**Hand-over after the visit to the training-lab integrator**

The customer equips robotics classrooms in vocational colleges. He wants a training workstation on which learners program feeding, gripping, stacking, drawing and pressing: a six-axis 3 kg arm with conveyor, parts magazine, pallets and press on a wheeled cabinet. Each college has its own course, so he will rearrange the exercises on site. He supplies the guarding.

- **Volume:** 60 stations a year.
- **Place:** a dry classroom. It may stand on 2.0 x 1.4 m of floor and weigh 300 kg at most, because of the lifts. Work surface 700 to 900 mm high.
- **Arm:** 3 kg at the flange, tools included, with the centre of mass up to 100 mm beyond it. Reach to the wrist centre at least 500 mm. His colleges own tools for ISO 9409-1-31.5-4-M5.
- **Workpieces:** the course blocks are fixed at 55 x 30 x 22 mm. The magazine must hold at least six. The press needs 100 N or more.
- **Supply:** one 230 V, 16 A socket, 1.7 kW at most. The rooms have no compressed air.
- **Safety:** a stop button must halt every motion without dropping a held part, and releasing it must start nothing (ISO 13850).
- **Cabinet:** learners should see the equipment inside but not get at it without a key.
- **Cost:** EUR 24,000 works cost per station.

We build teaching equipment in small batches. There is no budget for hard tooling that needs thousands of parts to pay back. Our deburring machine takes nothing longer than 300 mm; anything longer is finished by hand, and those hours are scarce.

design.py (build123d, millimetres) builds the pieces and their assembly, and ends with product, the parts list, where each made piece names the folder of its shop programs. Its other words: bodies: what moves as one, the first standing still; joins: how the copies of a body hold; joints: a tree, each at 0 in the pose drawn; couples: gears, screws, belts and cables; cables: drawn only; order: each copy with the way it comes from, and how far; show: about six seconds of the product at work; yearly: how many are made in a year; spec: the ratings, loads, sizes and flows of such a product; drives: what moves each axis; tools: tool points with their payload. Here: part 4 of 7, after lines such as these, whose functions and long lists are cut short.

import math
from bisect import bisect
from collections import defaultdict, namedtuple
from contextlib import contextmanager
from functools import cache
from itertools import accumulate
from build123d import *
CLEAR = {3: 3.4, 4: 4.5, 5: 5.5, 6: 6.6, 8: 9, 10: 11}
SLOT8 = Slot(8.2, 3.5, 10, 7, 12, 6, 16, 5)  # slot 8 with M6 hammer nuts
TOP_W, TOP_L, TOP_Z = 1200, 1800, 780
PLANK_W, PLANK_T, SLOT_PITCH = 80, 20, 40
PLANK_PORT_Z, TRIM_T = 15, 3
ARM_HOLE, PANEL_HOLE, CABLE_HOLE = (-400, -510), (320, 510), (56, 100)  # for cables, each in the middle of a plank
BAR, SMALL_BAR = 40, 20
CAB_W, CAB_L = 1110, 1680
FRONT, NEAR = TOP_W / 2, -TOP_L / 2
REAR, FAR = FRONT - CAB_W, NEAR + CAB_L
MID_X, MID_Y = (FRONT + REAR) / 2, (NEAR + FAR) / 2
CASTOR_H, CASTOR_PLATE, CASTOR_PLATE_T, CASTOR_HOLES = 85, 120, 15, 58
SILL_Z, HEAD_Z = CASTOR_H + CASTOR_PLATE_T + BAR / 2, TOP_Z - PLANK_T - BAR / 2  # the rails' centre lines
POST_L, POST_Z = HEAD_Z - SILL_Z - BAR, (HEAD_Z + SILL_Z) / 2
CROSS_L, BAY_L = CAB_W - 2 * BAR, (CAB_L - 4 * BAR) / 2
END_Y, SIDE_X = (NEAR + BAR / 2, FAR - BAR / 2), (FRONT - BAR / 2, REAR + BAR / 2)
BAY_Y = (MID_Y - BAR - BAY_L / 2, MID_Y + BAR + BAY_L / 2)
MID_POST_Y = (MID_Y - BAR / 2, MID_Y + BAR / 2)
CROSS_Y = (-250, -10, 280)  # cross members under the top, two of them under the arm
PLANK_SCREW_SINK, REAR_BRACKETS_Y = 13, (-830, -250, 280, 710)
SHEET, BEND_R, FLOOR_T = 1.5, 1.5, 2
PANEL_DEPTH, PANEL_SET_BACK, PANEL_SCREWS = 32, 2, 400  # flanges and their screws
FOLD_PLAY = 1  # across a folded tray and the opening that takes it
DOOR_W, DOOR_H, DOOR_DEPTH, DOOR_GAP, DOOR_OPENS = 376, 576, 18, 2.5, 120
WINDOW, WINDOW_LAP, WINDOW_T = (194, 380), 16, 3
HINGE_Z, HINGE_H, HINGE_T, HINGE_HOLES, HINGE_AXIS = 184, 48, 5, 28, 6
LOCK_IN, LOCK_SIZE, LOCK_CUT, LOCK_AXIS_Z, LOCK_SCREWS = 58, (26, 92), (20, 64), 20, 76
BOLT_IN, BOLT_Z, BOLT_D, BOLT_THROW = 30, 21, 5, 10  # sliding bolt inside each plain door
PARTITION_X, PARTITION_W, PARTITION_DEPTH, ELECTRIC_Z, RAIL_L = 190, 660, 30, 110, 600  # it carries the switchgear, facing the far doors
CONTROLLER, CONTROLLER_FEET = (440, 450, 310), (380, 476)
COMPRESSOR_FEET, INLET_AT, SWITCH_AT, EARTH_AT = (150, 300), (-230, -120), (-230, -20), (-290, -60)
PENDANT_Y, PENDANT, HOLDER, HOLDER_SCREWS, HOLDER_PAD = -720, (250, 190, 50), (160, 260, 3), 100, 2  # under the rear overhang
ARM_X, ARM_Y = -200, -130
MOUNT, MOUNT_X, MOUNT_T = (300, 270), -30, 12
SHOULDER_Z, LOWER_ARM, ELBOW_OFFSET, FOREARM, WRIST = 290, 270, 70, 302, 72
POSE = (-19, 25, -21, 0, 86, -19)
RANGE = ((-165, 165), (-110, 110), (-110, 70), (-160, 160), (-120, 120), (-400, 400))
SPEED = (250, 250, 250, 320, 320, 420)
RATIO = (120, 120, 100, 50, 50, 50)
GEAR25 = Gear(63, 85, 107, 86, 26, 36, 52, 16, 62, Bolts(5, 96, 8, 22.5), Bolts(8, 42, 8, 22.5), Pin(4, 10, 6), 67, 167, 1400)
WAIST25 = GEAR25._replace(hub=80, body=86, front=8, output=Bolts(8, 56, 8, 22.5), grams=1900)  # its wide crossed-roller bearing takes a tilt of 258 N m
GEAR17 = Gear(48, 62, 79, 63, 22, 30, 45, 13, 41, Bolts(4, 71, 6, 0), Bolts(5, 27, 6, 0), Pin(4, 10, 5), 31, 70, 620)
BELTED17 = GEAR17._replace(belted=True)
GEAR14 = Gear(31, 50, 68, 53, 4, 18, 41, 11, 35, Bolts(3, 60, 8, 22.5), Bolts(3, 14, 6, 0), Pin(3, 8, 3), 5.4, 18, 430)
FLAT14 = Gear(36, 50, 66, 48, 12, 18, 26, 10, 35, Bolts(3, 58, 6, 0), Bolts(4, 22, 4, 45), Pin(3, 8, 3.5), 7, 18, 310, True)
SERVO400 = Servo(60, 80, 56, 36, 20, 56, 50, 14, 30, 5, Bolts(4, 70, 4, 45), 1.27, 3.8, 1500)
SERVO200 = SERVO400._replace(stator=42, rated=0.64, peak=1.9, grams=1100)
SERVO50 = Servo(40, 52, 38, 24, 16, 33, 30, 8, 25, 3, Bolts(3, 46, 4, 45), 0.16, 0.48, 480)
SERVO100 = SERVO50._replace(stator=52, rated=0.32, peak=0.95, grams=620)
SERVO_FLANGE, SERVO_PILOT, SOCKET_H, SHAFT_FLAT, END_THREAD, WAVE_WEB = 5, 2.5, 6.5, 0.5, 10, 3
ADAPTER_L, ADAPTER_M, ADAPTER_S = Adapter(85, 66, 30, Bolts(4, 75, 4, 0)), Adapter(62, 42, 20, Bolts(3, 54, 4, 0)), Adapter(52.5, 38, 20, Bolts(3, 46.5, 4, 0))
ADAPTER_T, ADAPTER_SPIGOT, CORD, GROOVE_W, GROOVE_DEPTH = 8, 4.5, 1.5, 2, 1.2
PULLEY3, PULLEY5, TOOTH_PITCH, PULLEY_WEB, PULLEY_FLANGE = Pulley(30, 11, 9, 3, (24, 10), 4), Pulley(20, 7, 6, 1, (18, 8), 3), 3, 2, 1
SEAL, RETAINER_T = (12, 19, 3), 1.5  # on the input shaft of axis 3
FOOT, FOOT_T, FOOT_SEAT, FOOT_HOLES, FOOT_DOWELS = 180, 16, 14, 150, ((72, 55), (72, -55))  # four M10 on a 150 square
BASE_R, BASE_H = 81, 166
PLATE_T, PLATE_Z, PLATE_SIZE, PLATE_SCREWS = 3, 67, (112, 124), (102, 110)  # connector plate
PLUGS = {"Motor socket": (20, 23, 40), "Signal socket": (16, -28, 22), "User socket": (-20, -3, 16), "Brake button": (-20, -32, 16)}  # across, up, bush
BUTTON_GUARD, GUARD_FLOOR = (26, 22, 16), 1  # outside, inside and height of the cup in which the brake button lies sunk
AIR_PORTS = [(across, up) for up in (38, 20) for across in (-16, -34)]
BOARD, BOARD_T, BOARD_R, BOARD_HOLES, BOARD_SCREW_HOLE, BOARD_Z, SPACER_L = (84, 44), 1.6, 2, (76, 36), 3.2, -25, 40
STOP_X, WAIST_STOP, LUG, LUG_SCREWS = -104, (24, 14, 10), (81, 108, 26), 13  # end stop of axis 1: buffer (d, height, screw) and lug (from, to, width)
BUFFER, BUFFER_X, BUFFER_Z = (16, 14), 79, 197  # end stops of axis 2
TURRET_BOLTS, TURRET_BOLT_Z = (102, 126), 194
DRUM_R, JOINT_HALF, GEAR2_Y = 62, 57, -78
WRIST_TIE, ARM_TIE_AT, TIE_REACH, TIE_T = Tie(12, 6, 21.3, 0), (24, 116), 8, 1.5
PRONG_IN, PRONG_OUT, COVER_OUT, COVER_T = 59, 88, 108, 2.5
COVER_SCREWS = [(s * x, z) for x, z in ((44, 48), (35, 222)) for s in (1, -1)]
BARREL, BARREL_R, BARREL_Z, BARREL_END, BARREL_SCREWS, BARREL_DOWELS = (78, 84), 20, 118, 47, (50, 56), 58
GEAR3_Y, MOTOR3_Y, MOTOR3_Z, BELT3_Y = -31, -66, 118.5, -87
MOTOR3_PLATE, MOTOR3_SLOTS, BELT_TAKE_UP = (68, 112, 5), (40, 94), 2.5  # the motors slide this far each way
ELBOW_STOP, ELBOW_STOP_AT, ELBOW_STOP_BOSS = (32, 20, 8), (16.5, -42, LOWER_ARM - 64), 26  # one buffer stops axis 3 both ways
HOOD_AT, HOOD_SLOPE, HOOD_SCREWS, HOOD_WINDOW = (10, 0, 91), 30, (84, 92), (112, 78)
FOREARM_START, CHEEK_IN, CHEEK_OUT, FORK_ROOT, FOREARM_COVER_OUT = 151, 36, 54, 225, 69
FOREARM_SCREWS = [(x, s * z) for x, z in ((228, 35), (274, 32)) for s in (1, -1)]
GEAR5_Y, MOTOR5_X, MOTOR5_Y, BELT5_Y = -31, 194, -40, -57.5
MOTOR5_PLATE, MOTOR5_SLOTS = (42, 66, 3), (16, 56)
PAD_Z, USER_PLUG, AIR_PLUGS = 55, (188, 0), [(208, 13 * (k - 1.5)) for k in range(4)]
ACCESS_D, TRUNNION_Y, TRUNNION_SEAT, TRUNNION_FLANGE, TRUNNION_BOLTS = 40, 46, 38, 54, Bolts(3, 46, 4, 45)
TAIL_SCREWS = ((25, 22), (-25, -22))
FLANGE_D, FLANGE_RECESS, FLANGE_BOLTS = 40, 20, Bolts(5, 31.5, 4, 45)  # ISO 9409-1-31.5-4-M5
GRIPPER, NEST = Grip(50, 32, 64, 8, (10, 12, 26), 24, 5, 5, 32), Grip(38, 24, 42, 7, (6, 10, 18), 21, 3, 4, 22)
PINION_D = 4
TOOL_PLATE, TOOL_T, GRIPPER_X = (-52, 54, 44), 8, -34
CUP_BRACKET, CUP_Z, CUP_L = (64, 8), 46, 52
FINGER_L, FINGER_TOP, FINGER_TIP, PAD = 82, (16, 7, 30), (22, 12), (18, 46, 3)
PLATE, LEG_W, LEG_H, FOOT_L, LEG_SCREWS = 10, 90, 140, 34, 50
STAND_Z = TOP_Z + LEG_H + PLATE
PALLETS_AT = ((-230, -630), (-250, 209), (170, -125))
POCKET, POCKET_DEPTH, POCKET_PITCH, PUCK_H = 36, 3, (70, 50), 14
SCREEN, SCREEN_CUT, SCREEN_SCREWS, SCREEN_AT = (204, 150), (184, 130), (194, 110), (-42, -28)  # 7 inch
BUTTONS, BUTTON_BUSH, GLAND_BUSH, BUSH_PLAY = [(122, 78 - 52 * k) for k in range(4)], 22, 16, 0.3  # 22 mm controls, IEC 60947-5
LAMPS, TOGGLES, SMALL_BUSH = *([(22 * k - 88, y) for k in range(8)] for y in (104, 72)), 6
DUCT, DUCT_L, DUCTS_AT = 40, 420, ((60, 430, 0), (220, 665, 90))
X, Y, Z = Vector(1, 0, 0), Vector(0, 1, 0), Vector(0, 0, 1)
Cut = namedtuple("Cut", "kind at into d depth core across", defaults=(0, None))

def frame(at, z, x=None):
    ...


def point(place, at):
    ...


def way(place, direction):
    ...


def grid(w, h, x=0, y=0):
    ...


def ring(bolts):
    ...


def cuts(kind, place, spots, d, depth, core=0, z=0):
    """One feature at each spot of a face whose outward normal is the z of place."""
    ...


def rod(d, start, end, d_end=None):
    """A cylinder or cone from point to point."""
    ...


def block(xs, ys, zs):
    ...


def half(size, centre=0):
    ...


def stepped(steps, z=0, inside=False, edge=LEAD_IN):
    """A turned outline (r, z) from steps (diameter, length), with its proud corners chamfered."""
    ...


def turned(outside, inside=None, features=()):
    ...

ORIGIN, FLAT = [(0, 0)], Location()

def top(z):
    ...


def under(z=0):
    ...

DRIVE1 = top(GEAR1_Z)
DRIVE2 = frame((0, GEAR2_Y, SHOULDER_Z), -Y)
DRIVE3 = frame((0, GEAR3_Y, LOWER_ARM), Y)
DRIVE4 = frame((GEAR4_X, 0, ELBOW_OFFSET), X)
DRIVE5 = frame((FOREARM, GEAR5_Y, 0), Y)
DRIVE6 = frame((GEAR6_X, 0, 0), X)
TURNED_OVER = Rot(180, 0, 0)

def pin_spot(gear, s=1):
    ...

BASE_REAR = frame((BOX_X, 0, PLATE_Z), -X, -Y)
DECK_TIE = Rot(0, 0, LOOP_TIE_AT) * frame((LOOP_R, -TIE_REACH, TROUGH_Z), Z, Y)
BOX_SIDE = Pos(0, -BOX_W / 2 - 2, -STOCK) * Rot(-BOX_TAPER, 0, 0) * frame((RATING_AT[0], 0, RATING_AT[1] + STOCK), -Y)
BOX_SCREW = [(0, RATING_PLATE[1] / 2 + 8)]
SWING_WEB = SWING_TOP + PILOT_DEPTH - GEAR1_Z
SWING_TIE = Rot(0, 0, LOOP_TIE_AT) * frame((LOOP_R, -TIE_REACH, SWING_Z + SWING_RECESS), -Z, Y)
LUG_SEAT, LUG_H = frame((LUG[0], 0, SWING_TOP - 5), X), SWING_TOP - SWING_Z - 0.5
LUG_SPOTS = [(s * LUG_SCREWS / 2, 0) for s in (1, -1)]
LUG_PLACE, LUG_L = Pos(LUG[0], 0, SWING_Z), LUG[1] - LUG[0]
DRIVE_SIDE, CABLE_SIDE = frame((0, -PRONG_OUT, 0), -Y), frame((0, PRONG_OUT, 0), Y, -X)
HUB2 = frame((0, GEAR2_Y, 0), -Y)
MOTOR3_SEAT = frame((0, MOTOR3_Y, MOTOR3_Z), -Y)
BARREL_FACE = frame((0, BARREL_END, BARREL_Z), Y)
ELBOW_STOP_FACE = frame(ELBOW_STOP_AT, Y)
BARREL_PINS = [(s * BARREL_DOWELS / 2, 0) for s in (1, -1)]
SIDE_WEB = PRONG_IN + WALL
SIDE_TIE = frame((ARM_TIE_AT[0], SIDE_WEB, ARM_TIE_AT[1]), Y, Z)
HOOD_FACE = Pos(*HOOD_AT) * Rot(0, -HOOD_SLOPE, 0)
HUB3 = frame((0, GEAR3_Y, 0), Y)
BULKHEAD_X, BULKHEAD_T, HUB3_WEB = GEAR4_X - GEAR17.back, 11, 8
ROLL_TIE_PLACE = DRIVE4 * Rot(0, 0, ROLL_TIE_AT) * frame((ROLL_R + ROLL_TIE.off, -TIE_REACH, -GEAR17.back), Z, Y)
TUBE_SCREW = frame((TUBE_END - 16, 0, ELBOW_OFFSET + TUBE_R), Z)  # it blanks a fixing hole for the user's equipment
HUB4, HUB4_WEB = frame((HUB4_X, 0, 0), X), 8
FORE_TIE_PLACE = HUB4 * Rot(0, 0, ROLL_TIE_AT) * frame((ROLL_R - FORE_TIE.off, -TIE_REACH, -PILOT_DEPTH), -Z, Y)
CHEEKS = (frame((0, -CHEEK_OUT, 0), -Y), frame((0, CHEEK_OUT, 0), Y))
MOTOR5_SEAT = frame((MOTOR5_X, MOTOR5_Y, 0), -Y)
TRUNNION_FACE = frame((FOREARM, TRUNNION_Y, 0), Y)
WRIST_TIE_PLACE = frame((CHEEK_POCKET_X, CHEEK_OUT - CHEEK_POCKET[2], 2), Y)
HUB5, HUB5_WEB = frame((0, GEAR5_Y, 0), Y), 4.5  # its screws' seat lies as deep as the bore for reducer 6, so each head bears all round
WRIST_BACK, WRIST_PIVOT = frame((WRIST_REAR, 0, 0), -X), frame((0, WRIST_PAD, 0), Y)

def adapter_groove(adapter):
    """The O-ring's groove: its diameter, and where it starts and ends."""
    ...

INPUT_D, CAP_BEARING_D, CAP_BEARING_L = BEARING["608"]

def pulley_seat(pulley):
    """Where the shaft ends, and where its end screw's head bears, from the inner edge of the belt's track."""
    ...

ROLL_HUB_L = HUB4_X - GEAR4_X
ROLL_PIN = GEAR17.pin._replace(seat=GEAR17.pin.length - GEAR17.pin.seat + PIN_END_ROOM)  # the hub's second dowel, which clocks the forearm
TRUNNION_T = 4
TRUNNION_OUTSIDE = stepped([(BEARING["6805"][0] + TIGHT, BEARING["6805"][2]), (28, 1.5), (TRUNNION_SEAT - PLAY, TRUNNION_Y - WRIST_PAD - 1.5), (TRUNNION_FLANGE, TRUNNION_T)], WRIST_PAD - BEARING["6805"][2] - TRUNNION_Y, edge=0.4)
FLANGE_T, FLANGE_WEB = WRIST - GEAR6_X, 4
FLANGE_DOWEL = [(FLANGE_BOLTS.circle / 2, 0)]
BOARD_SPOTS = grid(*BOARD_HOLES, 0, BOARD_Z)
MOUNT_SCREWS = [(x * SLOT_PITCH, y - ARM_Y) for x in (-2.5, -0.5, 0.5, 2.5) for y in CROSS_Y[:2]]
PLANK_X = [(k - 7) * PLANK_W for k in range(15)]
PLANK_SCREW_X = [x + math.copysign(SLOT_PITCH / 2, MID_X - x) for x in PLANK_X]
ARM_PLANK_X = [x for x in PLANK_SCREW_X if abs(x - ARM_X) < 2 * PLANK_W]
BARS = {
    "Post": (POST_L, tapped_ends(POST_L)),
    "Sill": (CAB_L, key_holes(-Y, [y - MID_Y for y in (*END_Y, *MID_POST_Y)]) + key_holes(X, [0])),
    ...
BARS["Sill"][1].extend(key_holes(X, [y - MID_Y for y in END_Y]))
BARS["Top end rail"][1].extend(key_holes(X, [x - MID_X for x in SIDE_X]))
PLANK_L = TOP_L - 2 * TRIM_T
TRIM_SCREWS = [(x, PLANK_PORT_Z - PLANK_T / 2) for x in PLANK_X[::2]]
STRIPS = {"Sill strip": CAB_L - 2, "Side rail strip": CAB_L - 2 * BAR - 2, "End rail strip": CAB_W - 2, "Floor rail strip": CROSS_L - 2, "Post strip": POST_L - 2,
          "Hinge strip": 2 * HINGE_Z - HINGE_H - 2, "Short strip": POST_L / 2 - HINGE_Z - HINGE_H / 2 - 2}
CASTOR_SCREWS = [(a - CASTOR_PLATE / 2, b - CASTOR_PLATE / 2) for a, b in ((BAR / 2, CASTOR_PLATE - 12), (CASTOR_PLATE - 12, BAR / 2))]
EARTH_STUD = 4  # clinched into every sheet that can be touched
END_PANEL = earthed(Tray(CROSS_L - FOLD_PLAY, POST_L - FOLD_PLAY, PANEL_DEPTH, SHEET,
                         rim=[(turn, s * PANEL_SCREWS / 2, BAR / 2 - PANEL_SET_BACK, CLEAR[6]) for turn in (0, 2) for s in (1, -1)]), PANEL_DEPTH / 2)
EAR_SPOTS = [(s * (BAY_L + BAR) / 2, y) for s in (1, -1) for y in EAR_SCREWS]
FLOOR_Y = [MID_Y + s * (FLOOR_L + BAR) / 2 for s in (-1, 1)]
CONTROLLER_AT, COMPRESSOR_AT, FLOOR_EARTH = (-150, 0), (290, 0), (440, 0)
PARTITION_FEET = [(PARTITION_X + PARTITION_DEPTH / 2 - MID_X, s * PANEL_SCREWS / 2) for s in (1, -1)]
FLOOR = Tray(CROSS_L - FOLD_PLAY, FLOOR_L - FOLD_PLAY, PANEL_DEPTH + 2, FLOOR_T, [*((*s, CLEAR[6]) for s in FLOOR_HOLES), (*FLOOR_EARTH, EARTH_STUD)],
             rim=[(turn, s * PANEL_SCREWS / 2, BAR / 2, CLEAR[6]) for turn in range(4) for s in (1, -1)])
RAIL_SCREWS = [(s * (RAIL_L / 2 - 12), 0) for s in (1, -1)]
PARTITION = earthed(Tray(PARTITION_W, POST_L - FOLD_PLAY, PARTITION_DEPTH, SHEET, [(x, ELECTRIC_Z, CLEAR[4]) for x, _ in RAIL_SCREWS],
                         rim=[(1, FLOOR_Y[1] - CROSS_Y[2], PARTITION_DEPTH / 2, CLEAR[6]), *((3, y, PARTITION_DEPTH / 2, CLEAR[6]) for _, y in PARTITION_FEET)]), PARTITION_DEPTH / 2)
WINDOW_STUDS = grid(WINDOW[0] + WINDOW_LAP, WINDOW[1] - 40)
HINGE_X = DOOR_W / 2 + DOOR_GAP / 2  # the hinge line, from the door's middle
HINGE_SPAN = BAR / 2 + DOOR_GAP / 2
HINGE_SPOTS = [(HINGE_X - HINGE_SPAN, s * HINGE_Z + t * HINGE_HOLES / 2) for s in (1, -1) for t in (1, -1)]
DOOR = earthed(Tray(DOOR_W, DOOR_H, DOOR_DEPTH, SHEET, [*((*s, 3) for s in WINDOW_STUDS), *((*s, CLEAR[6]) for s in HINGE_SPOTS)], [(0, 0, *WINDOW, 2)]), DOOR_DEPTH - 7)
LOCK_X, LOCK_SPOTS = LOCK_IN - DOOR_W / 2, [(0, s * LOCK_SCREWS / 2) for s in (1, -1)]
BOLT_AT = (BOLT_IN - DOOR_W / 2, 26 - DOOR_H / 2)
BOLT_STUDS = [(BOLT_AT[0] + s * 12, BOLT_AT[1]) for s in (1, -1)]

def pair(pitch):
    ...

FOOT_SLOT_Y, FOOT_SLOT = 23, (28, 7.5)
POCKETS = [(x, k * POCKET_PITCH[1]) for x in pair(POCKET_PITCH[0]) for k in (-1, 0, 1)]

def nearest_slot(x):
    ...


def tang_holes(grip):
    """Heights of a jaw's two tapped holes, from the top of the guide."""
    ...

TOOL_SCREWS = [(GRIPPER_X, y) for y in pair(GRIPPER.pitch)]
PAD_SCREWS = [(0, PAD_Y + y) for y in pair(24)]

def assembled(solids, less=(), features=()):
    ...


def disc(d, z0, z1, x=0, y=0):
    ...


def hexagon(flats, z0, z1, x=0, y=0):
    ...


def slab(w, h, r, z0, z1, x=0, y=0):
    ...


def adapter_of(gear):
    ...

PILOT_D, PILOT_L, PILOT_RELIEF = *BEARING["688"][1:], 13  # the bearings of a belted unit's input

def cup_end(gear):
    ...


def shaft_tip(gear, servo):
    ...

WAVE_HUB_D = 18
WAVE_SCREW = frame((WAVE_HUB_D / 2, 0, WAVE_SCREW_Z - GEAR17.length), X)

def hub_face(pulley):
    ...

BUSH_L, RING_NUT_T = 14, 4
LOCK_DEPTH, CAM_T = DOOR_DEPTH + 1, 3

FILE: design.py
HOLDER_SPOTS = [(x, 0) for x in pair(HOLDER_SCREWS)]


@cache
def make_pendant_holder():
    """It hangs from the rear top rail's slot, at y = 0, on a pad that keeps it off the panel."""
    w, drop, t = HOLDER
    reach = PENDANT[2] + 2 * t + 2
    return assembled([block(half(w), (-drop, 12), (0, t)), block(half(w), (-drop, t - drop), (0, reach)), block(half(w), (-drop, 30 - drop), (reach - t, reach)),
                      block(half(w), half(24), (-HOLDER_PAD, 0))], features=cuts("drill", top(t), HOLDER_SPOTS, CLEAR[6], t + HOLDER_PAD))


@cache
def make_pendant():
    """Screen, joystick and stop button on its face, and the enabling switch on its side."""
    w, h, t = PENDANT
    return assembled([slab(w, h, 24, 0, t), disc(30, t, t + 16, 92, 62), disc(12, t, t + 22, 92, 0), block((-w / 2 - 5, 0), half(60), (12, 32))], [slab(150, 112, 3, t - 1.5, t, -25, 14)])


BOLT_BASE_T, BOLT_L, BOLT_PIN = 3, 40, 4


@cache
def make_bolt_case():
    """A sliding bolt along y, on the door's inner face; the ends of the slot stop its knob."""
    z = BOLT_Z - SHEET
    slot = block(half(BOLT_PIN + 0.2), (-BOLT_THROW - BOLT_PIN / 2 - 0.1, BOLT_PIN / 2 + 0.1), (z, z + 5))
    return assembled([slab(34, BOLT_L, 3, 0, BOLT_BASE_T), block(half(12), half(BOLT_L), (0, z + 5))],
                     [rod(BOLT_D + 0.1, (0, -BOLT_L / 2, z), (0, BOLT_L / 2, z)), slot, *(disc(CLEAR[3], 0, BOLT_BASE_T, x - BOLT_AT[0]) for x, _ in BOLT_STUDS)])


@cache
def make_bolt():
    """Drawn withdrawn, 2 above the sill."""
    z, tip = BOLT_Z - SHEET, 2 - POST_L / 2 - BOLT_AT[1]
    return assembled([rod(BOLT_D, (0, tip, z), (0, BOLT_L / 2, z)), disc(BOLT_PIN, z, z + 6), disc(9, z + 6, z + 12)])


def footed(solids, feet, w, l, less=()):
    return assembled([*solids, slab(w, l, 6, 0, 4)], less, cuts("drill", top(4), grid(*feet), CLEAR[6], 4))


@cache
def make_controller():
    w, l, h = CONTROLLER
    vents = [block((w / 2 - 3, w), (-170, -20), (40 + 16 * k, 47 + 16 * k)) for k in range(12)]
    return footed([slab(w, l, 8, 4, h), *(rod(34, (w / 2, y, 90), (w / 2 + 20, y, 90)) for y in (50, 110, 170))], CONTROLLER_FEET, w, CONTROLLER_FEET[1] + 24, vents)


@cache
def make_compressor():
    tank = Rot(90, 0, 0) * turned(stepped([(120, 340)], -170, edge=25))
    return footed([Pos(0, 0, 62) * tank, rod(110, (0, -110, 172), (0, 110, 172)), *(slab(70, 60, 8, 190, 260, 0, y) for y in (-70, 70)), block((-75, -45), half(30, -70), half(30, 172))],
                  COMPRESSOR_FEET, COMPRESSOR_FEET[0] + 24, COMPRESSOR_FEET[1] + 24)


@cache
def make_mounting_rail():
    """Top-hat rail 35 x 7.5, EN 60715."""
    return assembled([block(half(RAIL_L), half(27), (0, 7.5)), block(half(RAIL_L), half(35), (6.5, 7.5))], [block(half(RAIL_L), half(25), (1, 7.5))], cuts("drill", top(1), RAIL_SCREWS, CLEAR[4], 1))


RAIL_UNITS = {"Earth block": (-252, 54, 50, 70), "Breaker": (-190, 36, 80, 70), "Power supply": (-135, 40, 125, 113), "PLC": (0, 175, 100, 75),
              "Safety relay": (125, 23, 100, 114), "Stepper driver": (190, 34, 118, 76)}  # place, width, height, depth


@cache
def make_rail_unit(name):
    _, w, h, depth = RAIL_UNITS[name]
    steps = [block(half(w), (s * (h / 2 - 14), s * h), (depth - 22, depth + 3)) for s in (1, -1)]
    return assembled([block(half(w), half(h), (3, depth))], [block(half(w), half(35), (6.5, 7.5)), block(half(w), half(34), (3, 6.5)), *steps])


SCREEN_CUTS = cuts("thread", under(), grid(*SCREEN_SCREWS), 3, 5.2)


@cache
def make_screen():
    return assembled([slab(*SCREEN, 4, 0, 6), slab(SCREEN_CUT[0] - 1, SCREEN_CUT[1] - 1, 1.5, -34, 0)], [block(half(155), half(88, 4), (5.4, 6))], SCREEN_CUTS)


@cache
def make_control(kind):
    """A 22 mm panel control; its head and contact block are one solid."""
    head = {"button": [(29, 6), (22, 5)], "selector": [(29, 6), (24, 5)], "main": [(48, 6), (36, 5)], "stop": [(44, 1), (29, 10), (20, 8), (38, 13)]}[kind]
    return assembled([turned(stepped([(18, 40 - BUSH_L), (BUTTON_BUSH, BUSH_L), *head], -40, edge=0.4)), *[slab(7, 24, 2, 11, 24)] * (kind in ("selector", "main"))])


@cache
def make_small_control(lever):
    """A lamp, or a toggle switch; the switch's body is drawn no wider than its bush."""
    return assembled([turned(stepped([(SMALL_BUSH, BUSH_L), (9, 2), (5, 3)], -BUSH_L, edge=0.4)), *[rod(2.2, (0, 0, 4), (0, -3, 15), 3)] * lever])


@cache
def make_blanking_plug():
    return turned(stepped([(BUTTON_BUSH, BUSH_L), (29, 3)], -BUSH_L, edge=0.4))


TERMINAL_T, TERMINAL_END = 1, (22, 0, 3)


@cache
def make_earth_terminal(size):
    """Its teeth, which bite through paint and anodising, are left off."""
    return assembled([disc(2 * size + 1, 0, TERMINAL_T), block((0, 18), half(6), (0, TERMINAL_T)), rod(6, (12, 0, 3), TERMINAL_END)], [disc(CLEAR[size], 0, TERMINAL_T)])


@cache
def make_gland():
    return assembled([disc(GLAND_BUSH, -8, 0), hexagon(20, 0, 4), turned(stepped([(19, 16)], 4, edge=2))], [disc(10, -8, 20)])


DUCT_SCREWS = pair(8 * SLOT_PITCH)


def duct_catches():
    return [block(half(DUCT_L), (s * (DUCT / 2 - 0.5), s * DUCT / 2), (DUCT - 8, DUCT - 6.5)) for s in (1, -1)]


@cache
def make_duct(spots):
    gaps = [block(half(5, -DUCT_L / 2 + 12 * k), half(DUCT + 2), (10, DUCT - 10)) for k in range(1, DUCT_L // 12)]
    return assembled([block(half(DUCT_L), half(DUCT), (0, DUCT - 2))], [block(half(DUCT_L), half(DUCT - 4), (2, DUCT)), *gaps, *duct_catches()], cuts("drill", top(2), [(x, 0) for x in spots], CLEAR[6], 2))


@cache
def make_duct_lid():
    lid = assembled([block(half(DUCT_L), half(DUCT + 3), (DUCT - 8, DUCT))], [block(half(DUCT_L), half(DUCT), (0, DUCT - 2))])
    return assembled([lid, *duct_catches()])


REGULATOR_CUTS = [Cut("thread", Vector(-20, y, 0), X, 4, 10, 0, Y) for y in pair(28)]


@cache
def make_regulator():
    gauge = [rod(16, (20, 0, 0), (34, 0, 0)), rod(42, (34, 0, 0), (56, 0, 0))]
    return assembled([slab(40, 44, 4, -20, 20), disc(36, 20, 32), disc(28, 32, 50), turned(stepped([(34, 70)], -90, edge=6)), *gauge, rod(22, (0, -22, 0), (0, -62, 0)), rod(14, (0, 22, 0), (0, 40, 0))],
                     [rod(36, (55, 0, 0), (56, 0, 0))], REGULATOR_CUTS)


VALVE_X = [20 * (k - 2.5) for k in range(6)]
VALVE_FEET = pair(4 * SLOT_PITCH)


@cache
def make_valve_bank():
    """The dump valve sits behind the manifold."""
    valves = [part for x in VALVE_X for part in (block(half(18, x), (-30, 60), (44, 74)), *(disc(10, 74, 90, x, y) for y in (-16, 4)))]
    return assembled([block(half(180), half(56), (0, 5)), block(half(136), half(56), (5, 44)), *valves, block(half(40, 30), (28, 56), (12, 42))], features=cuts("drill", top(5), [(x, 0) for x in VALVE_FEET], CLEAR[6], 5))


# ================================================================ where each copy stands, and in what order it goes in
PLACES, BODIES, STANDARD = defaultdict(list), defaultdict(list, frame=[]), {}
ORDER, JOINS, JOINTS, COUPLES, DRIVES, CABLES = [], [], [], [], [], []
now = {"body": "frame", "steps": ORDER}


def copy(piece, place, body=None):
    PLACES[piece].append(place)
    name = f"{piece}-{len(PLACES[piece])}"
    BODIES[body or now["body"]].append(name)
    return name


def step(names, come=None, travel=40, **how):
    now["steps"].append({"put": list(names), **({"from": come, "travel": travel} if come is not None and now["steps"] else {}), **how})
    return names


def put(piece, place, come=Z, travel=40, body=None):
    """One copy; come is the side it comes from, in its own coordinates."""
    return step([copy(piece, place, body)], way(place, come), travel)[0]


def put_all(piece, face, spots, z=0, come=Z, travel=40, body=None):
    return step([copy(piece, face * Pos(*s, z), body) for s in spots], way(face, come), travel)


def screws(size, length, face, spots=ORIGIN, z=0, head="Cap", body=None, sunk_by=10, path=None):
    piece = f"{head} screw M{size}x{length}"
    STANDARD[piece] = {"bought": {"Cap": "ISO4762", "Button": "ISO7380", "Sunk": "ISO10642", "Set": "ISO4026"}[head] + f" M{size}x{length}", "finish": "stainless steel" if head != "Set" else "blackened steel"}
    if path:
        return step([copy(piece, face * Pos(*s, z), body) for s in spots], path=path)
    return put_all(piece, face, spots, z, travel=length + sunk_by, body=body)


def nuts(size, face, spots, z=0):
    STANDARD[f"Nut M{size}"] = {"bought": f"ISO4032 M{size}", "finish": "stainless steel"}
    return put_all(f"Nut M{size}", face, spots, z, travel=20)


def bushed(piece, size, place, t):
    """A part whose threaded bush passes a sheet t thick and is held by a ring nut."""
    put(piece, place, travel=50)
    put(f"Ring nut M{size}", place * top(-t - RING_NUT_T), -Z, 45)


def slot_nuts(face, spots, along, slot=SLOT8):
    """Hammer nuts under a face whose slot runs along its x or y."""
    for s in spots:
        place = face * Pos(*s, -slot.lip - slot.nut_t) * Rot(0, 0, 90 * (along == X))
        step([copy(f"Slot nut M{slot.screw}", place)], way(face, Z), slot.depth + 2, turn={"at": place.position, "axis": way(face, Z), "angle": 90})


def join(a, b, how):
    JOINS.append([a, b, how])


@contextmanager
def aside(name, come, travel=60):
    """What is put inside this is built on the bench, and then goes in as one."""
    outer, now["steps"] = now["steps"], []
    yield
    steps, now["steps"] = now["steps"], outer
    outer.append({"group": name, "steps": steps})
    outer.append({"put": ["@" + name], **({"from": come, "travel": travel} if any("put" in s for s in outer) else {})})


@contextmanager
def on(body):
    outer, now["body"] = now["body"], body
    yield
    now["body"] = outer


def joint(name, kind, parent, place, axis, span=None, moves=None, **more):
    JOINTS.append({"name": name, "type": kind, "on": parent, "moves": moves or name, "at": place.position, "axis": way(place, axis), **({"range": list(span)} if span else {}), **more})


def bearing(name, place, come, outer_body, inner_body, travel=30):
    return step([copy(f"Bearing {name} outer ring", place, outer_body), copy(f"Bearing {name} inner ring", place, inner_body)], way(place, come), travel)


def lying(at, along):
    return frame(at, along, Z.cross(along))


TABLE = top(TOP_Z)


# ---------------------------------------------------------------- cabinet
def slide_in(piece, place, come, travel):
    """A bar with a button screw in each end, whose heads slide along the slots of the bars it joins."""
    length = BARS[piece][0]
    with aside(f"{piece.lower()} {len(PLACES[piece]) + 1} with its screws", come, travel):
        name = put(piece, place)
        for end in (top(length / 2), under(-length / 2)):
            screws(8, 20, place * end, z=SLOT8.lip, head="Button")
    return name


def clip_strip(piece, at, out, along, bar):
    join(put(piece, frame(at, along, out.cross(along)), Y, 10), bar, "snap")


def cap_ends(bar, place, length):
    for end in (top(length / 2), under(-length / 2)):
        join(put("End cap", place * end, travel=14), bar, "press")


def rim_spots(tray, place, d=None):
    """For each hole in a tray's rim, or each of one size: the flange's outer face there, with z pointing into the tray."""
    return [place * Rot(0, 0, 90 * turn) * frame(((tray.w, tray.h)[turn % 2] / 2, along, height), -X) for turn, along, height, size in tray.rim if d in (None, size)]


def earth_stud(name, place, t, sheet):
    """A stud clinched into a sheet from the face at place, and the terminal on its other side."""
    join(put("Earth stud", place, -Z, 14), sheet, "press")
    put("Small earth terminal", place * top(t), travel=14)
    nuts(EARTH_STUD, place, ORIGIN, t + TERMINAL_T)
    EARTHED[name] = place * top(t)


def fit_tray(piece, tray, place, name, stud):
    """A tray gets its earth stud on the bench, and is then screwed into the frame."""
    spots = rim_spots(tray, place, CLEAR[6])
    for spot in spots:
        slot_nuts(spot * top(-FOLD_PLAY / 2), ORIGIN, X)
    with aside(name, way(place, -Z), tray.depth + 50):
        earth_stud(name, stud, tray.t, put(piece, place))
    for spot in spots:
        screws(6, 12, spot, z=tray.t, head="Button")


EARTHED = {"frame": frame((REAR + BAR, 100, HEAD_Z), X, -Y)}  # where each part of the cabinet has its earth terminal


def build_frame():
    bars = {}
    sills = [lying((x, MID_Y, SILL_Z), Y) for x in SIDE_X]
    bars["sills"] = step([copy("Sill", place) for place in sills])
    bars["floor rails"] = [slide_in("Floor rail", lying((MID_X, y, SILL_Z), X), come, travel) for y, come, travel in ((MID_Y, -Y, CAB_L / 2 + BAR), (END_Y[0], -Y, 2 * BAR), (END_Y[1], Y, 2 * BAR))]
    for x in SIDE_X:
        for y, come in zip(MID_POST_Y, (-Y, Y)):
            bars[x, y] = slide_in("Post", Pos(x, y, POST_Z), come, CAB_L / 2 + BAR)
    bars["side rails"] = [slide_in("Top side rail", lying((x, MID_Y, HEAD_Z), Y), -Y, CAB_L / 2 + 2 * BAR) for x in SIDE_X]
    for y, come in ((CROSS_Y[1], -Y), (CROSS_Y[0], -Y), (CROSS_Y[2], Y)):
        slide_in("Cross member", lying((MID_X, y, HEAD_Z), X), come, CAB_L / 2 + 3 * BAR)
    for x in SIDE_X:
        for y, come in zip(END_Y, (-Y, Y)):
            bars[x, y] = slide_in("Post", Pos(x, y, POST_Z), come, 2 * BAR)
    end_rails = [lying((MID_X, y, HEAD_Z), X) for y in END_Y]
    bars["end rails"] = [put("Top end rail", place, Z, CAB_W + BAR) for place in end_rails]
    for names, places, length in ((bars["sills"], sills, CAB_L), (bars["end rails"], end_rails, CAB_W)):
        for name, place in zip(names, places):
            cap_ends(name, place, length)
    for turn, (x, y) in enumerate(((REAR, NEAR), (FRONT, NEAR), (FRONT, FAR), (REAR, FAR))):
        place = Pos(x, y, CASTOR_H) * Rot(0, 0, 90 * turn) * Pos(CASTOR_PLATE / 2, CASTOR_PLATE / 2)
        below, spots = place * TURNED_OVER, [(a, -b) for a, b in CASTOR_SCREWS]
        for spot, along in zip(spots, (Y, X)):
            slot_nuts(below * top(-CASTOR_PLATE_T), [spot], along)
        put("Castor plate", place, -Z)
        screws(6, 25, below, spots)
        put("Castor", place * Rot(0, 0, 90), -Z)
        screws(6, 16, below, grid(CASTOR_HOLES, CASTOR_HOLES), 6)
    for y in BAY_Y:
        inner = frame((FRONT - BAR, y, HEAD_Z), X)
        slot_nuts(inner * TURNED_OVER, ORIGIN, X)
        put("Door catch", inner, -Z)
        screws(6, 16, inner * TURNED_OVER, z=5, head="Button")
    slot_nuts(EARTHED["frame"], ORIGIN, X)
    put("Earth terminal", EARTHED["frame"])
    screws(6, 10, EARTHED["frame"], z=TERMINAL_T, head="Button")
    return bars


def build_top():
    planks = {}
    for x in PLANK_X:
        planks[x] = put({PLANK_X[0]: "Rear plank", ARM_HOLE[0]: "Arm cable plank", PANEL_HOLE[0]: "Panel cable plank"}.get(x, "Plank"), lying((x, 0, TOP_Z - PLANK_T), -Y), Y)
    for hole in (ARM_HOLE, PANEL_HOLE):
        join(put("Grommet", TABLE * Pos(*hole)), planks[hole[0]], "press")
    beneath = under(HEAD_Z - BAR / 2 + PLANK_SCREW_SINK)
    for y in (*END_Y, *CROSS_Y):
        screws(6, 35, beneath, [(x, -y) for x in (PLANK_SCREW_X[1:] if y in END_Y else ARM_PLANK_X)], sunk_by=PLANK_SCREW_SINK + 5)
    for y in REAR_BRACKETS_Y:  # the overhanging plank rests on brackets
        rear = frame((REAR, y, HEAD_Z), -X)
        slot_nuts(rear, ORIGIN, X)
        put("Angle bracket", Pos(REAR, y, TOP_Z - PLANK_T), -X)
        screws(6, 16, rear, z=5, head="Button")
        screws(6, 12, under(TOP_Z - PLANK_T - 5), [(PLANK_SCREW_X[0], -y)], head="Button")
    for s in (1, -1):
        place = frame((0, s * PLANK_L / 2, TOP_Z - PLANK_T / 2), Y * s, X * -s)
        put("Edge trim", place)
        screws(4, 10, place, TRIM_SCREWS, TRIM_T, "Button")


FLOORS = [Pos(MID_X, y) * under(SILL_Z + BAR / 2) for y in FLOOR_Y]
PARTITION_PLACE = frame((PARTITION_X, FLOOR_Y[1], POST_Z - FOLD_PLAY / 2), X)
ELECTRICS = PARTITION_PLACE * Pos(0, ELECTRIC_Z, SHEET)
REAR_PANELS = [frame((REAR - SHEET, y, POST_Z), X) for y in BAY_Y]
HOLDER_PLACE = frame((REAR - HOLDER_PAD, PENDANT_Y, HEAD_Z), -X, -Y)
PENDANT_PLACE = HOLDER_PLACE * Pos(0, HOLDER[2] - HOLDER[1] + PENDANT[1] / 2, HOLDER[2] + 1)


def build_inside():
    units = {}
    for place, end, piece, at, feet in zip(FLOORS, ("near", "far"), ("Controller", "Compressor"), (CONTROLLER_AT, COMPRESSOR_AT), (CONTROLLER_FEET, COMPRESSOR_FEET)):
        fit_tray("Floor tray", FLOOR, place, f"{end} floor", place * Pos(*FLOOR_EARTH, FLOOR_T) * TURNED_OVER)
        units[piece] = place * Pos(*at) * TURNED_OVER
        put(piece, units[piece])
        screws(6, 12, units[piece], grid(*feet), 4, "Button")
        nuts(6, place, grid(*feet, *at), FLOOR_T)
    head, *feet = rim_spots(PARTITION, PARTITION_PLACE, CLEAR[6])
    slot_nuts(head * top(-FOLD_PLAY), ORIGIN, Y)
    with aside("electrical plate", -X, PARTITION_X - REAR + 150):
        earth_stud("electrical plate", *rim_spots(PARTITION, PARTITION_PLACE, EARTH_STUD), SHEET, put("Electrical plate", PARTITION_PLACE))
        rail = put("Mounting rail", ELECTRICS)
        screws(4, 8, ELECTRICS, RAIL_SCREWS, 1, "Button")
        nuts(4, ELECTRICS * TURNED_OVER, RAIL_SCREWS, SHEET)
        for name, (x, *_) in RAIL_UNITS.items():
            join(put(name, ELECTRICS * Pos(x, 0)), rail, "snap")
    for spot in (head, *feet):
        screws(6, 12, spot, z=SHEET, head="Button")
    nuts(6, FLOORS[1], PARTITION_FEET, FLOOR_T)
    return units


def build_walls():
    for end, y, come in (("near", NEAR, Y), ("far", FAR, -Y)):
        place = frame((MID_X, y, POST_Z), come) * top(PANEL_SET_BACK)
        fit_tray("End panel", END_PANEL, place, f"{end} end panel", *rim_spots(END_PANEL, place, EARTH_STUD))
    for end, place, inlet, switch in zip(("near", "far"), REAR_PANELS, ("Signal socket", "Mains inlet"), ("Blanking plug", "Main switch")):  # for the teach pendant and the mains
        stud, outside = place * Pos(*EARTH_AT), place * TURNED_OVER
        slot_nuts(outside * top(-SHEET), EAR_SPOTS, Y)
        with aside(f"{end} rear panel", -X, PANEL_DEPTH + 50):
            put("Rear panel", place)
            for piece, spot in ((inlet, INLET_AT), (switch, SWITCH_AT)):
                bushed(piece, BUTTON_BUSH, place * Pos(*spot) * TURNED_OVER, SHEET)
            screws(6, 10, stud * TURNED_OVER, head="Button")
            put("Earth terminal", stud * top(SHEET))
            nuts(6, stud, ORIGIN, SHEET + TERMINAL_T)
        screws(6, 12, outside, EAR_SPOTS, head="Button")
        EARTHED[f"{end} rear panel"] = stud * top(SHEET)
    slot_nuts(HOLDER_PLACE * top(-HOLDER_PAD), HOLDER_SPOTS, X)
    holder = put("Pendant holder", HOLDER_PLACE)
    screws(6, 16, HOLDER_PLACE, HOLDER_SPOTS, HOLDER[2], "Button")
    join(put("Teach pendant", PENDANT_PLACE, X, PENDANT[0]), holder, "rests")


def hang_door(name, y, s):
    """A door of the bay at y, hinged on its s side; the far one's lock catches behind the near one, which is bolted into the sill's slot."""
    place = frame((FRONT, y + s * (BAY_L / 2 - DOOR_GAP - DOOR_W / 2), POST_Z), -X, Y * s)
    outside = place * TURNED_OVER
    pins = [place * frame((HINGE_X, z, -HINGE_AXIS), Y) for z in pair(2 * HINGE_Z)]
    posts = [(HINGE_X + HINGE_SPAN, z) for _, z in HINGE_SPOTS]
    slot_nuts(outside, posts, Y)
    with aside(name, X), on(name):
        door = put("Lock door" if s > 0 else "Door", place)
        for stud in put_all("Clinch stud", place, WINDOW_STUDS + BOLT_STUDS * (s < 0), come=-Z, travel=14):
            join(stud, door, "press")
        earth_stud(name, *rim_spots(DOOR, place), SHEET, door)
        put("Window", place * top(SHEET))
        nuts(3, place, WINDOW_STUDS, SHEET + WINDOW_T)
        for pin in pins:
            step([copy("Hinge door leaf", pin), copy("Hinge frame leaf", pin, "frame")], X)
        screws(6, 12, outside, HINGE_SPOTS, HINGE_T, "Button")
        nuts(6, place, HINGE_SPOTS, SHEET)
        if s > 0:
            lock = place * Pos(LOCK_X, 0)
            barrel = lock * Pos(0, LOCK_AXIS_Z)
            parts = step([copy("Lock", lock), copy("Lock barrel", barrel, name + " lock")], X)
            screws(3, 5, lock, LOCK_SPOTS, SHEET, "Button")
            with on(name + " lock"):
                put("Lock cam", barrel * top(LOCK_DEPTH - 0.9))
                screws(4, 8, barrel, z=LOCK_DEPTH - 0.9 + CAM_T, head="Button")
            joint(name + " lock", "hinge", name, barrel, -Z, (0, 90), holds_by=parts)
        else:
            bolt = place * Pos(*BOLT_AT, SHEET)
            parts = step([copy("Bolt case", bolt), copy("Bolt", bolt, name + " bolt")], -X)
            nuts(3, place, BOLT_STUDS, SHEET + BOLT_BASE_T)
            joint(name + " bolt", "slide", name, bolt * top(BOLT_Z - SHEET), -Y, (0, BOLT_THROW), holds_by=parts)
    screws(6, 16, outside, posts, HINGE_T, "Button")
    joint(name, "hinge", "frame", pins[0], -Z, (0, DOOR_OPENS), holds_by="hand", **({"after": {name + " lock": 90}} if s > 0 else {}))


def build_doors(bars):
    for k, y in enumerate(BAY_Y):
        hang_door(f"door {2 * k + 2}", y, 1)
        hang_door(f"door {2 * k + 1}", y, -1)
    clip_strip("Sill strip", (FRONT, MID_Y, SILL_Z), X, Y, bars["sills"][0])
    clip_strip("Side rail strip", (FRONT, MID_Y, HEAD_Z), X, Y, bars["side rails"][0])
    for k, (y, out) in enumerate(((NEAR, -Y), (FAR, Y))):
        clip_strip("End rail strip", (MID_X, y, HEAD_Z), out, X, bars["end rails"][k])
        clip_strip("Floor rail strip", (MID_X, y, SILL_Z), out, X, bars["floor rails"][k + 1])
        for x in SIDE_X:
            clip_strip("Post strip", (x, y, POST_Z), out, Z, bars[x, END_Y[k]])
    for y in (*END_Y, *MID_POST_Y):
        clip_strip("Hinge strip", (FRONT, y, POST_Z), X, Z, bars[SIDE_X[0], y])
        for z in pair(POST_L - STRIPS["Short strip"] - 2):
            clip_strip("Short strip", (FRONT, y, POST_Z + z), X, Z, bars[SIDE_X[0], y])


# ---------------------------------------------------------------- the arm
BASE = Pos(ARM_X, ARM_Y, TOP_Z + MOUNT_T)
TURRET = BASE * Rot(0, 0, POSE[0])
LOWER = TURRET * top(SHOULDER_Z) * Rot(0, POSE[1], 0)
ELBOW = LOWER * top(LOWER_ARM) * Rot(0, POSE[2], 0)
FORE = ELBOW * top(ELBOW_OFFSET) * Rot(POSE[3], 0, 0)
HAND = FORE * Pos(FOREARM, 0, 0) * Rot(0, POSE[4], 0)
FLANGE = HAND * DRIVE6 * Rot(0, 0, 90 + POSE[5])
TOOL = FLANGE * top(FLANGE_T)
LINKS = ("frame", "turret", "lower arm", "elbow", "forearm", "wrist", "flange")
GEARS, SERVOS = (WAIST25, GEAR25, BELTED17, GEAR17, FLAT14, GEAR14), (SERVO400, SERVO400, SERVO200, SERVO100, SERVO50, SERVO50)
REDUCERS = ("Waist reducer", "Reducer 25", "Elbow reducer", "Roll reducer", "Bend reducer", "Flange reducer")
ADAPTERS = {ADAPTER_L: "large", ADAPTER_M: "medium", ADAPTER_S: "small"}
CASES = (BASE * DRIVE1, TURRET * DRIVE2, LOWER * DRIVE3, ELBOW * DRIVE4, FORE * DRIVE5, HAND * DRIVE6)
HUBS = (TURRET * DRIVE1, LOWER * HUB2, ELBOW * HUB3, FORE * HUB4 * top(-ROLL_HUB_L), HAND * HUB5, FLANGE)
AXES = ((TURRET, Z), (LOWER, Y), (ELBOW, Y), (FORE, X), (HAND, Y), (FLANGE, Z))
MOTOR_WATTS = {SERVO400: 400, SERVO200: 200, SERVO100: 100, SERVO50: 50}
MOTORS, EFFICIENCY = {}, 0.75


def bearing_of(at):
    """The angle of axis 1 that looks toward a point."""
    return math.degrees(math.atan2(at.Y - ARM_Y, at.X - ARM_X))


def reducer(k, come=Z, *more):
    """Puts the reducer of axis k + 1; more are the parts that come in it."""
    name, case, hub, link = REDUCERS[k], CASES[k], HUBS[k], LINKS[k + 1]
    parts = [copy(f"{name} bearing case", case), copy(f"{name} circular spline", case), copy(f"{name} output ring", hub, link), copy(f"{name} flexspline", hub, link)]
    step([*parts, *more], way(case, come))
    return parts[2]


def clock_pin(k, link):
    """Presses the dowel of axis k + 1 into its link, which lies on the bench."""
    pin = GEARS[k].pin
    join(put_all(f"Dowel {pin.d}x{pin.length}", HUBS[k], pin_spot(GEARS[k]), pin.seat - pin.length, -Z, 12)[0], link, "press")


def wave_generator(k, turning, clock=0):
    """The wave generator of axis k + 1; lists that axis and its gearing."""
    name, case, axis = REDUCERS[k], CASES[k], f"axis {k + 1}"
    wave = copy(f"{name} wave generator", case * Rot(0, 0, clock), turning)
    joint(axis, "hinge", LINKS[k], *AXES[k], [limit - POSE[k] for limit in RANGE[k]], LINKS[k + 1])
    joint(turning, "hinge", LINKS[k], Pos(case.position - AXES[k][0].position) * AXES[k][0], AXES[k][1])
    COUPLES.append({"follows": turning, "drive": axis, "ratio": -RATIO[k], "between": [wave, f"{name} flexspline-1"], "unit": True})
    return wave


def motor(k, place, length):
    servo, gear = SERVOS[k], GEARS[k]
    name, encoder = f"Motor {MOTOR_WATTS[servo]} W", "encoder" if k else "side-entry encoder"
    parts = step([copy(f"{name} stator", place), copy(f"{name} rotor", place, f"rotor {k + 1}"), copy(f"{name} brake", place), copy(f"{name} {encoder}", place)], way(place, -Z))
    screws(servo.bolts.size, length, place * TURNED_OVER, ring(servo.bolts), SERVO_FLANGE)
    DRIVES.append({"joint": f"axis {k + 1}", "by": parts[:2], "rated": round(min(gear.rated, servo.rated * RATIO[k] * EFFICIENCY), 1),
                   "peak": round(min(gear.peak, servo.peak * RATIO[k] * EFFICIENCY), 1), "speed": SPEED[k], "brake": True})
    MOTORS[k] = place
    return parts[1]


@contextmanager
def sealed_cover(k, piece, retainer=0):
    """An adapter or bearing cap with its O-ring. What is fitted to it on the bench enters the reducer with it, the wave generator first."""
    adapter, back = adapter_of(GEARS[k]), CASES[k] * top(-GEARS[k].length)
    with aside(f"{piece.lower()} of axis {k + 1}", way(back, -Z)):
        name = put(piece, back)
        put(f"O-ring {ADAPTERS[adapter]}", back * top(sum(adapter_groove(adapter)[1:]) / 2), travel=10)
        yield name, back
    if retainer:
        put("Bearing retainer", back * top(-ADAPTER_T - retainer), -Z)
    face = back * TURNED_OVER
    for spot in ring(adapter.bolts):  # each comes in from the side, under the motor's sockets
        screws(adapter.bolts.size, 16, face, [spot], ADAPTER_T + retainer, path=[way(face, Z) * 18, way(face, Vector(*spot).normalized()) * 40])


def case_screws(k, length):
    screws(GEARS[k].bolts.size, length, CASES[k], ring(GEARS[k].bolts), -GEARS[k].front)


def hub_screws(k, length, web):
    screws(GEARS[k].output.size, length, HUBS[k], ring(GEARS[k].output), web)

def coaxial_drive(k, clock, length):
    gear, servo, rotor = GEARS[k], SERVOS[k], f"rotor {k + 1}"
    with aside(f"drive {k + 1}", way(CASES[k], Z), 200):
        reducer(k)
        with sealed_cover(k, f"{ADAPTERS[adapter_of(gear)].capitalize()} adapter") as (_, back):
            motor(k, back * top(-ADAPTER_T) * Rot(0, 0, clock), 12)
            step([wave_generator(k, rotor, clock)], way(back, Z))
            screws(servo.end_screw, 10, CASES[k], z=shaft_tip(gear, servo) + WAVE_WEB, body=rotor)
    case_screws(k, length)


def belt_drive(k, piece, seat, size, slots, screw, pulley, wheel, belt):
    """The motor on its slotted plate, the belt, and the reducer's pulley at wheel; the motor is then slid back to tension the belt."""
    shaft, bore, rotor, turning = seat * Rot(0, 0, 90), SERVOS[k].shaft, f"rotor {k + 1}", f"input {k + 1}"
    driving_place = shaft * top((wheel.position - seat.position).dot(way(seat, Z)))
    with aside(f"motor {k + 1} on its plate", way(seat, Z), 130):
        put(piece, seat)
        motor(k, shaft, SERVO_FLANGE + size[2])
        driving = put(f"Pulley {pulley.teeth} teeth with hub", driving_place, body=rotor)
        screws(pulley.screw, 5, driving_place * hub_face(pulley), z=(bore - pulley.hub[0]) / 2 - SHAFT_FLAT + 5, head="Set", body=rotor)
    screws(screw, size[2] + 5, seat, grid(*slots), size[2])
    loop = put(belt, frame(point(driving_place, (0, 0, pulley.track / 2)), way(seat, Z), wheel.position - driving_place.position), travel=20)
    driven = put(f"Pulley {pulley.teeth} teeth with D-bore", wheel, body=turning)
    screws(pulley.screw, 10, wheel, z=pulley_seat(pulley)[1], head="Button", body=turning)
    joint(rotor, "hinge", LINKS[k], shaft, -Z)
    COUPLES.append({"follows": rotor, "drive": turning, "between": [driving, driven], "belt": loop})


def fit_tie(piece, place, length=6):
    put(piece, place, travel=60)
    screws(4, length, place, z=TIE_T, head="Button")


def fit_stop(piece, stop, place, length):
    put(piece, place)
    screws(stop[2], length, place, z=stop[1])


def fit_cover(piece, place, spots):
    put(piece, place, travel=70)
    screws(3, 10, place, spots, 4)


def fit_gripper(name, grip, place, parent, newtons):
    jaws = [place, place * Rot(0, 0, 180)]
    moving, wheel = [f"{name.lower()} jaw {k + 1}" for k in range(2)], f"{name.lower()} pinion"
    parts = step([copy(f"{name} body", place), *(copy(f"{name} jaw", p, body) for p, body in zip(jaws, moving)), copy(f"{name} pinion", place, wheel)], way(place, Z))
    for body, p in zip(moving, jaws):
        joint(body, "slide", parent, p * Pos(0, grip.gap / 2, grip.body + grip.guide), -Y, (0, grip.stroke))
    joint(wheel, "hinge", parent, place * top(grip.body), -Z)
    per_degree = math.pi * PINION_D / 360
    COUPLES.append({"follows": wheel, "drive": moving[0], "ratio": 1 / per_degree, "between": [parts[3], parts[1]], "unit": True})
    COUPLES.append({"follows": moving[1], "drive": wheel, "ratio": per_degree, "between": [parts[2], parts[3]], "unit": True})
    DRIVES.append({"joint": moving[0], "by": parts[:2], "rated": newtons, "peak": newtons, "speed": 50})
    return [(body, p * frame((0, grip.gap / 2 + grip.tang[0], grip.body + grip.guide), Y, -X)) for body, p in zip(moving, jaws)]


def build_base():
    mount = Pos(ARM_X, ARM_Y, TOP_Z)
    slot_nuts(mount, MOUNT_SCREWS, Y)
    plate_ = put("Mounting plate", mount)
    screws(6, 22, mount, MOUNT_SCREWS, MOUNT_T)
    for pin in put_all("Dowel 6x12", BASE, FOOT_DOWELS, -6, travel=16):
        join(pin, plate_, "press")
    base = put("Base", BASE)
    join(put("Rating plate", BASE * BOX_SIDE), base, "glue")
    screws(4, 6, BASE * BOX_SIDE, BOX_SCREW, head="Button")
    screws(10, 25, BASE, grid(FOOT_HOLES, FOOT_HOLES), FOOT_SEAT)
    fit_stop("Waist buffer", WAIST_STOP, BASE * Pos(STOP_X, 0, BASE_H), 30)
    fit_tie("Cable tie", BASE * DECK_TIE)
    coaxial_drive(0, 180, 40)
    rear = BASE * BASE_REAR
    with aside("connector plate", way(rear, Z), 80):
        put("Connector plate", rear)
        put("Button guard", rear * Pos(*PLUGS["Brake button"][:2], PLATE_T))
        for piece, (x, y, bush) in PLUGS.items():
            clamped = PLATE_T + GUARD_FLOOR * (piece == "Brake button")
            bushed(piece, bush, rear * Pos(x, y, clamped), clamped)
        put_all("Air union", rear, AIR_PORTS, PLATE_T)
        put_all("Spacer", rear, BOARD_SPOTS, -SPACER_L, -Z)
        screws(3, 8, rear, BOARD_SPOTS, PLATE_T, "Button")
        put("Encoder board", BOARD_PLACE, -Z)
        screws(3, 8, BOARD_PLACE * TURNED_OVER, grid(*BOARD_HOLES))
    screws(4, 10, rear, grid(*PLATE_SCREWS), PLATE_T, "Button")


BOARD_PLACE = BASE * BASE_REAR * Pos(0, BOARD_Z, -SPACER_L - BOARD_T)


def build_turret():
    with aside("swing plate", Z):
        clock_pin(0, put("Swing plate", TURRET))
        fit_tie("Cable tie", TURRET * SWING_TIE)
    hub_screws(0, 20, SWING_WEB)
    put("Stop lug", TURRET * LUG_PLACE, X)  # meets the base's buffer a degree beyond the range of axis 1
    screws(6, 40, TURRET * LUG_SEAT, LUG_SPOTS, LUG_L)
    put("Turret", TURRET)
    screws(6, 20, TURRET, grid(*TURRET_BOLTS), TURRET_BOLT_Z)
    put_all("Buffer", TURRET, [(x, 0) for x in pair(2 * BUFFER_X)], BUFFER_Z, travel=12)
    coaxial_drive(1, 270, 20)


def build_lower_arm():
    with aside("lower arm", way(LOWER, -Y), 150):
        arm = put("Lower arm", LOWER)
        clock_pin(1, arm)
        for pin in put_all("Dowel 5x10", LOWER * BARREL_FACE, BARREL_PINS, -5, travel=14):
            join(pin, arm, "press")
    hub_screws(1, 20, PRONG_OUT + GEAR2_Y)
    with aside("reducer 3", way(CASES[2], Z), 90):
        output = reducer(2)
        join(bearing("688", CASES[2] * top(-GEAR17.race), -Z, "elbow", "input 3", 50)[0], output, "press")
        with sealed_cover(2, "Bearing cap", RETAINER_T) as (cap, back):
            join(put("Shaft seal", back * top(ADAPTER_SPIGOT - SEAL[2]), travel=10), cap, "press")
            shaft = put("Input shaft", back, body="input 3")
            outer, inner = bearing("608", back * top(-ADAPTER_T), -Z, None, "input 3")
            join(outer, cap, "press")
            join(inner, shaft, "press")
            step([wave_generator(2, "input 3")], way(back, Z))
            screws(4, 5, CASES[2] * WAVE_SCREW, z=(INPUT_D - WAVE_HUB_D) / 2 - SHAFT_FLAT + 5, head="Set", body="input 3")
    case_screws(2, 16)
    fit_stop("Elbow buffer", ELBOW_STOP, LOWER * ELBOW_STOP_FACE, 35)
    with on("elbow"):
        with aside("elbow housing", way(ELBOW, Y), 40):
            clock_pin(2, put("Elbow housing", ELBOW))
        hub_screws(2, 16, HUB3_WEB)
    with aside("side plate", way(LOWER, Y), 60):
        side_plate = put("Side plate", LOWER)
        for name, z, body in (("6817", 0, "turret"), ("6810", LOWER_ARM, "elbow")):
            join(bearing(name, LOWER * frame((0, PRONG_IN, z), Y), -Z, None, body)[0], side_plate, "press")
    screws(5, 25, LOWER * BARREL_FACE, grid(*BARREL_SCREWS), SIDE_WEB - 2 - BARREL_END)
    fit_tie("Tall cable tie", LOWER * SIDE_TIE, 8)
    belt_drive(2, "Elbow motor plate", LOWER * MOTOR3_SEAT, MOTOR3_PLATE, MOTOR3_SLOTS, 4, PULLEY3, LOWER * frame((0, BELT3_Y, LOWER_ARM), -Y), "Elbow belt")
    for face in (DRIVE_SIDE, CABLE_SIDE):
        fit_cover("Arm cover", LOWER * face, COVER_SCREWS)


def build_elbow():
    coaxial_drive(3, 90, 16)
    fit_tie("Stand-off cable tie", ELBOW * ROLL_TIE_PLACE, 8)
    screws(3, 5, ELBOW * TUBE_SCREW, head="Button")
    fit_cover("Elbow hood", ELBOW * HOOD_FACE, grid(*HOOD_SCREWS))


def build_forearm():
    with aside("roll hub", way(HUBS[3], Z), 40):
        hub = put("Roll hub", HUBS[3])
        clock_pin(3, hub)
        join(put_all("Dowel 4x10", FORE * HUB4, pin_spot(GEAR17), -ROLL_PIN.seat, travel=12)[0], hub, "press")
    with aside("forearm", way(FORE, X)):
        forearm = put("Forearm", FORE)
        fit_tie("Low cable tie", FORE * FORE_TIE_PLACE)
    hub_screws(3, 45, ROLL_HUB_L + HUB4_WEB)
    join(put("Access plug", FORE * frame((FORK_ROOT, 0, 0), X), travel=12), forearm, "press")
    with aside("wrist body", way(FORE, X), 100), on("wrist"):
        clock_pin(4, put("Wrist body", HAND))
    with aside("reducer 5", way(CASES[4], -Z)):
        rings = [copy(f"Bend reducer {which} ring", CASES[4] * top(z), body) for z, outer in ((cup_end(FLAT14) - PILOT_L, "forearm"), (-FLAT14.race, "wrist")) for which, body in (("outer", outer), ("inner", "input 5"))]
        reducer(4, Z, wave_generator(4, "input 5"), *rings)
    screws(3, 12, CASES[4] * TURNED_OVER, ring(FLAT14.bolts), FLAT14.back)
    with on("wrist"):
        hub_screws(4, 12, HUB5_WEB)
    face = FORE * TRUNNION_FACE
    with aside("trunnion", way(face, Z), 40):
        pivot = put("Trunnion", face)
        join(put("Cable liner", face * top(TRUNNION_T - 0.5), travel=30), pivot, "press")
        join(bearing("6805", face * top(TRUNNION_OUTSIDE[0][1]), -Z, "wrist", None)[1], pivot, "press")  # its outer ring slides in the wrist
    screws(3, 10, face, ring(TRUNNION_BOLTS), TRUNNION_T)
    fit_tie("Wrist cable tie", FORE * WRIST_TIE_PLACE)
    belt_drive(4, "Wrist motor plate", FORE * MOTOR5_SEAT, MOTOR5_PLATE, MOTOR5_SLOTS, 3, PULLEY5, FORE * frame((FOREARM, BELT5_Y, 0), -Y), "Wrist belt")
    for face in (CHEEKS[0], CHEEKS[1]):
        fit_cover("Forearm cover", FORE * face, FOREARM_SCREWS)
    put("User plug", FORE * Pos(*USER_PLUG, PAD_Z))
    put_all("Air union", FORE, AIR_PLUGS, PAD_Z)


def build_wrist():
    coaxial_drive(5, 0, 20)
    fit_cover("Wrist cover", HAND * WRIST_BACK, TAIL_SCREWS)


CUP = TOOL * frame((TOOL_PLATE[1], 0, 0), X)
GRIPPER_PLACE = TOOL * Pos(GRIPPER_X, 0, TOOL_T)


def build_tools():
    with aside("tool flange", way(FLANGE, Z), 40):
        flange = put("Tool flange", FLANGE)
        clock_pin(5, flange)
        join(put_all("Dowel 5x10", TOOL, FLANGE_DOWEL, -6, travel=14)[0], flange, "press")
    hub_screws(5, 10, FLANGE_WEB)
    with aside("tools", way(TOOL, Z)):
        put("Tool plate", TOOL)
        jaws = fit_gripper("Gripper", GRIPPER, GRIPPER_PLACE, "flange", 42)
        screws(5, 16, TOOL * TURNED_OVER, TOOL_SCREWS)
        for body, place in jaws:
            with on(body):
                with aside(f"finger of {body}", way(place, Z)):
                    put("Finger", place)
                    put("Finger pad", place * Rot(0, 180, 0))
                    screws(3, 10, place * Rot(0, 180, 0), PAD_SCREWS, PAD[2], "Sunk")
                screws(3, 16, place, [(0, z) for z in tang_holes(GRIPPER)], FINGER_TOP[1])
    screws(5, 14, TOOL, ring(FLANGE_BOLTS), TOOL_T)
    put("Cup bracket", CUP)
    screws(4, 16, CUP, [(y, TOOL_T / 2) for y in pair(24)], CUP_BRACKET[1])
    put("Suction cup", CUP * Pos(0, CUP_Z, CUP_BRACKET[1]), travel=45)


def build_arm():
    build_base()
    for body, build in zip(LINKS[1:], (build_turret, build_lower_arm, build_elbow, build_forearm, build_wrist, build_tools)):
        with on(body):
            build()


# ---------------------------------------------------------------- modules
def stand_legs(at, stand):
    for turn in (0, 180):
        foot = Pos(*at, TOP_Z) * Rot(0, 0, turn) * Pos(0, PLATE - stand.legs / 2)
        leg = foot * frame((0, 0, 0), -Y)
        bolts = [(nearest_slot(at[0] + x), point(foot, (0, FOOT_SLOT_Y, 0)).Y) for x in pair(SLOT_PITCH)]
        slot_nuts(TABLE, bolts, Y)
        with aside(f"leg {len(PLACES['Stand leg']) + 1}", Z):
            put("Foot bar", foot)
            put("Stand leg", leg)
            screws(4, 12, leg, [(x, PLATE / 2) for x in pair(LEG_SCREWS)], PLATE / 2)
        screws(6, 20, TABLE, bolts, PLATE)
    return Pos(*at, STAND_Z - PLATE)


def stand_screws(place, stand):
    screws(4, 12, place, grid(LEG_SCREWS, stand.legs - PLATE), PLATE / 2)


def build_stand(piece, at, stand):
    place = stand_legs(at, stand)
    name = put(piece, place)
    stand_screws(place, stand)
    return name, place * top(PLATE)


def lay(piece, face, spots, z, on_what):
    names = [put(piece, face * Pos(*s, z)) for s in spots]
    for name, below in zip(names, on_what):
        join(name, below, "rests")
    return names


PUCK_FROM, PUCK_TO = (Vector(*PALLETS_AT[k], STAND_Z - POCKET_DEPTH) + Vector(POCKETS[j]) for k, j in ((2, 2), (1, 4)))
PUCK_SWING, LIFT = bearing_of(PUCK_TO) - bearing_of(PUCK_FROM), 30
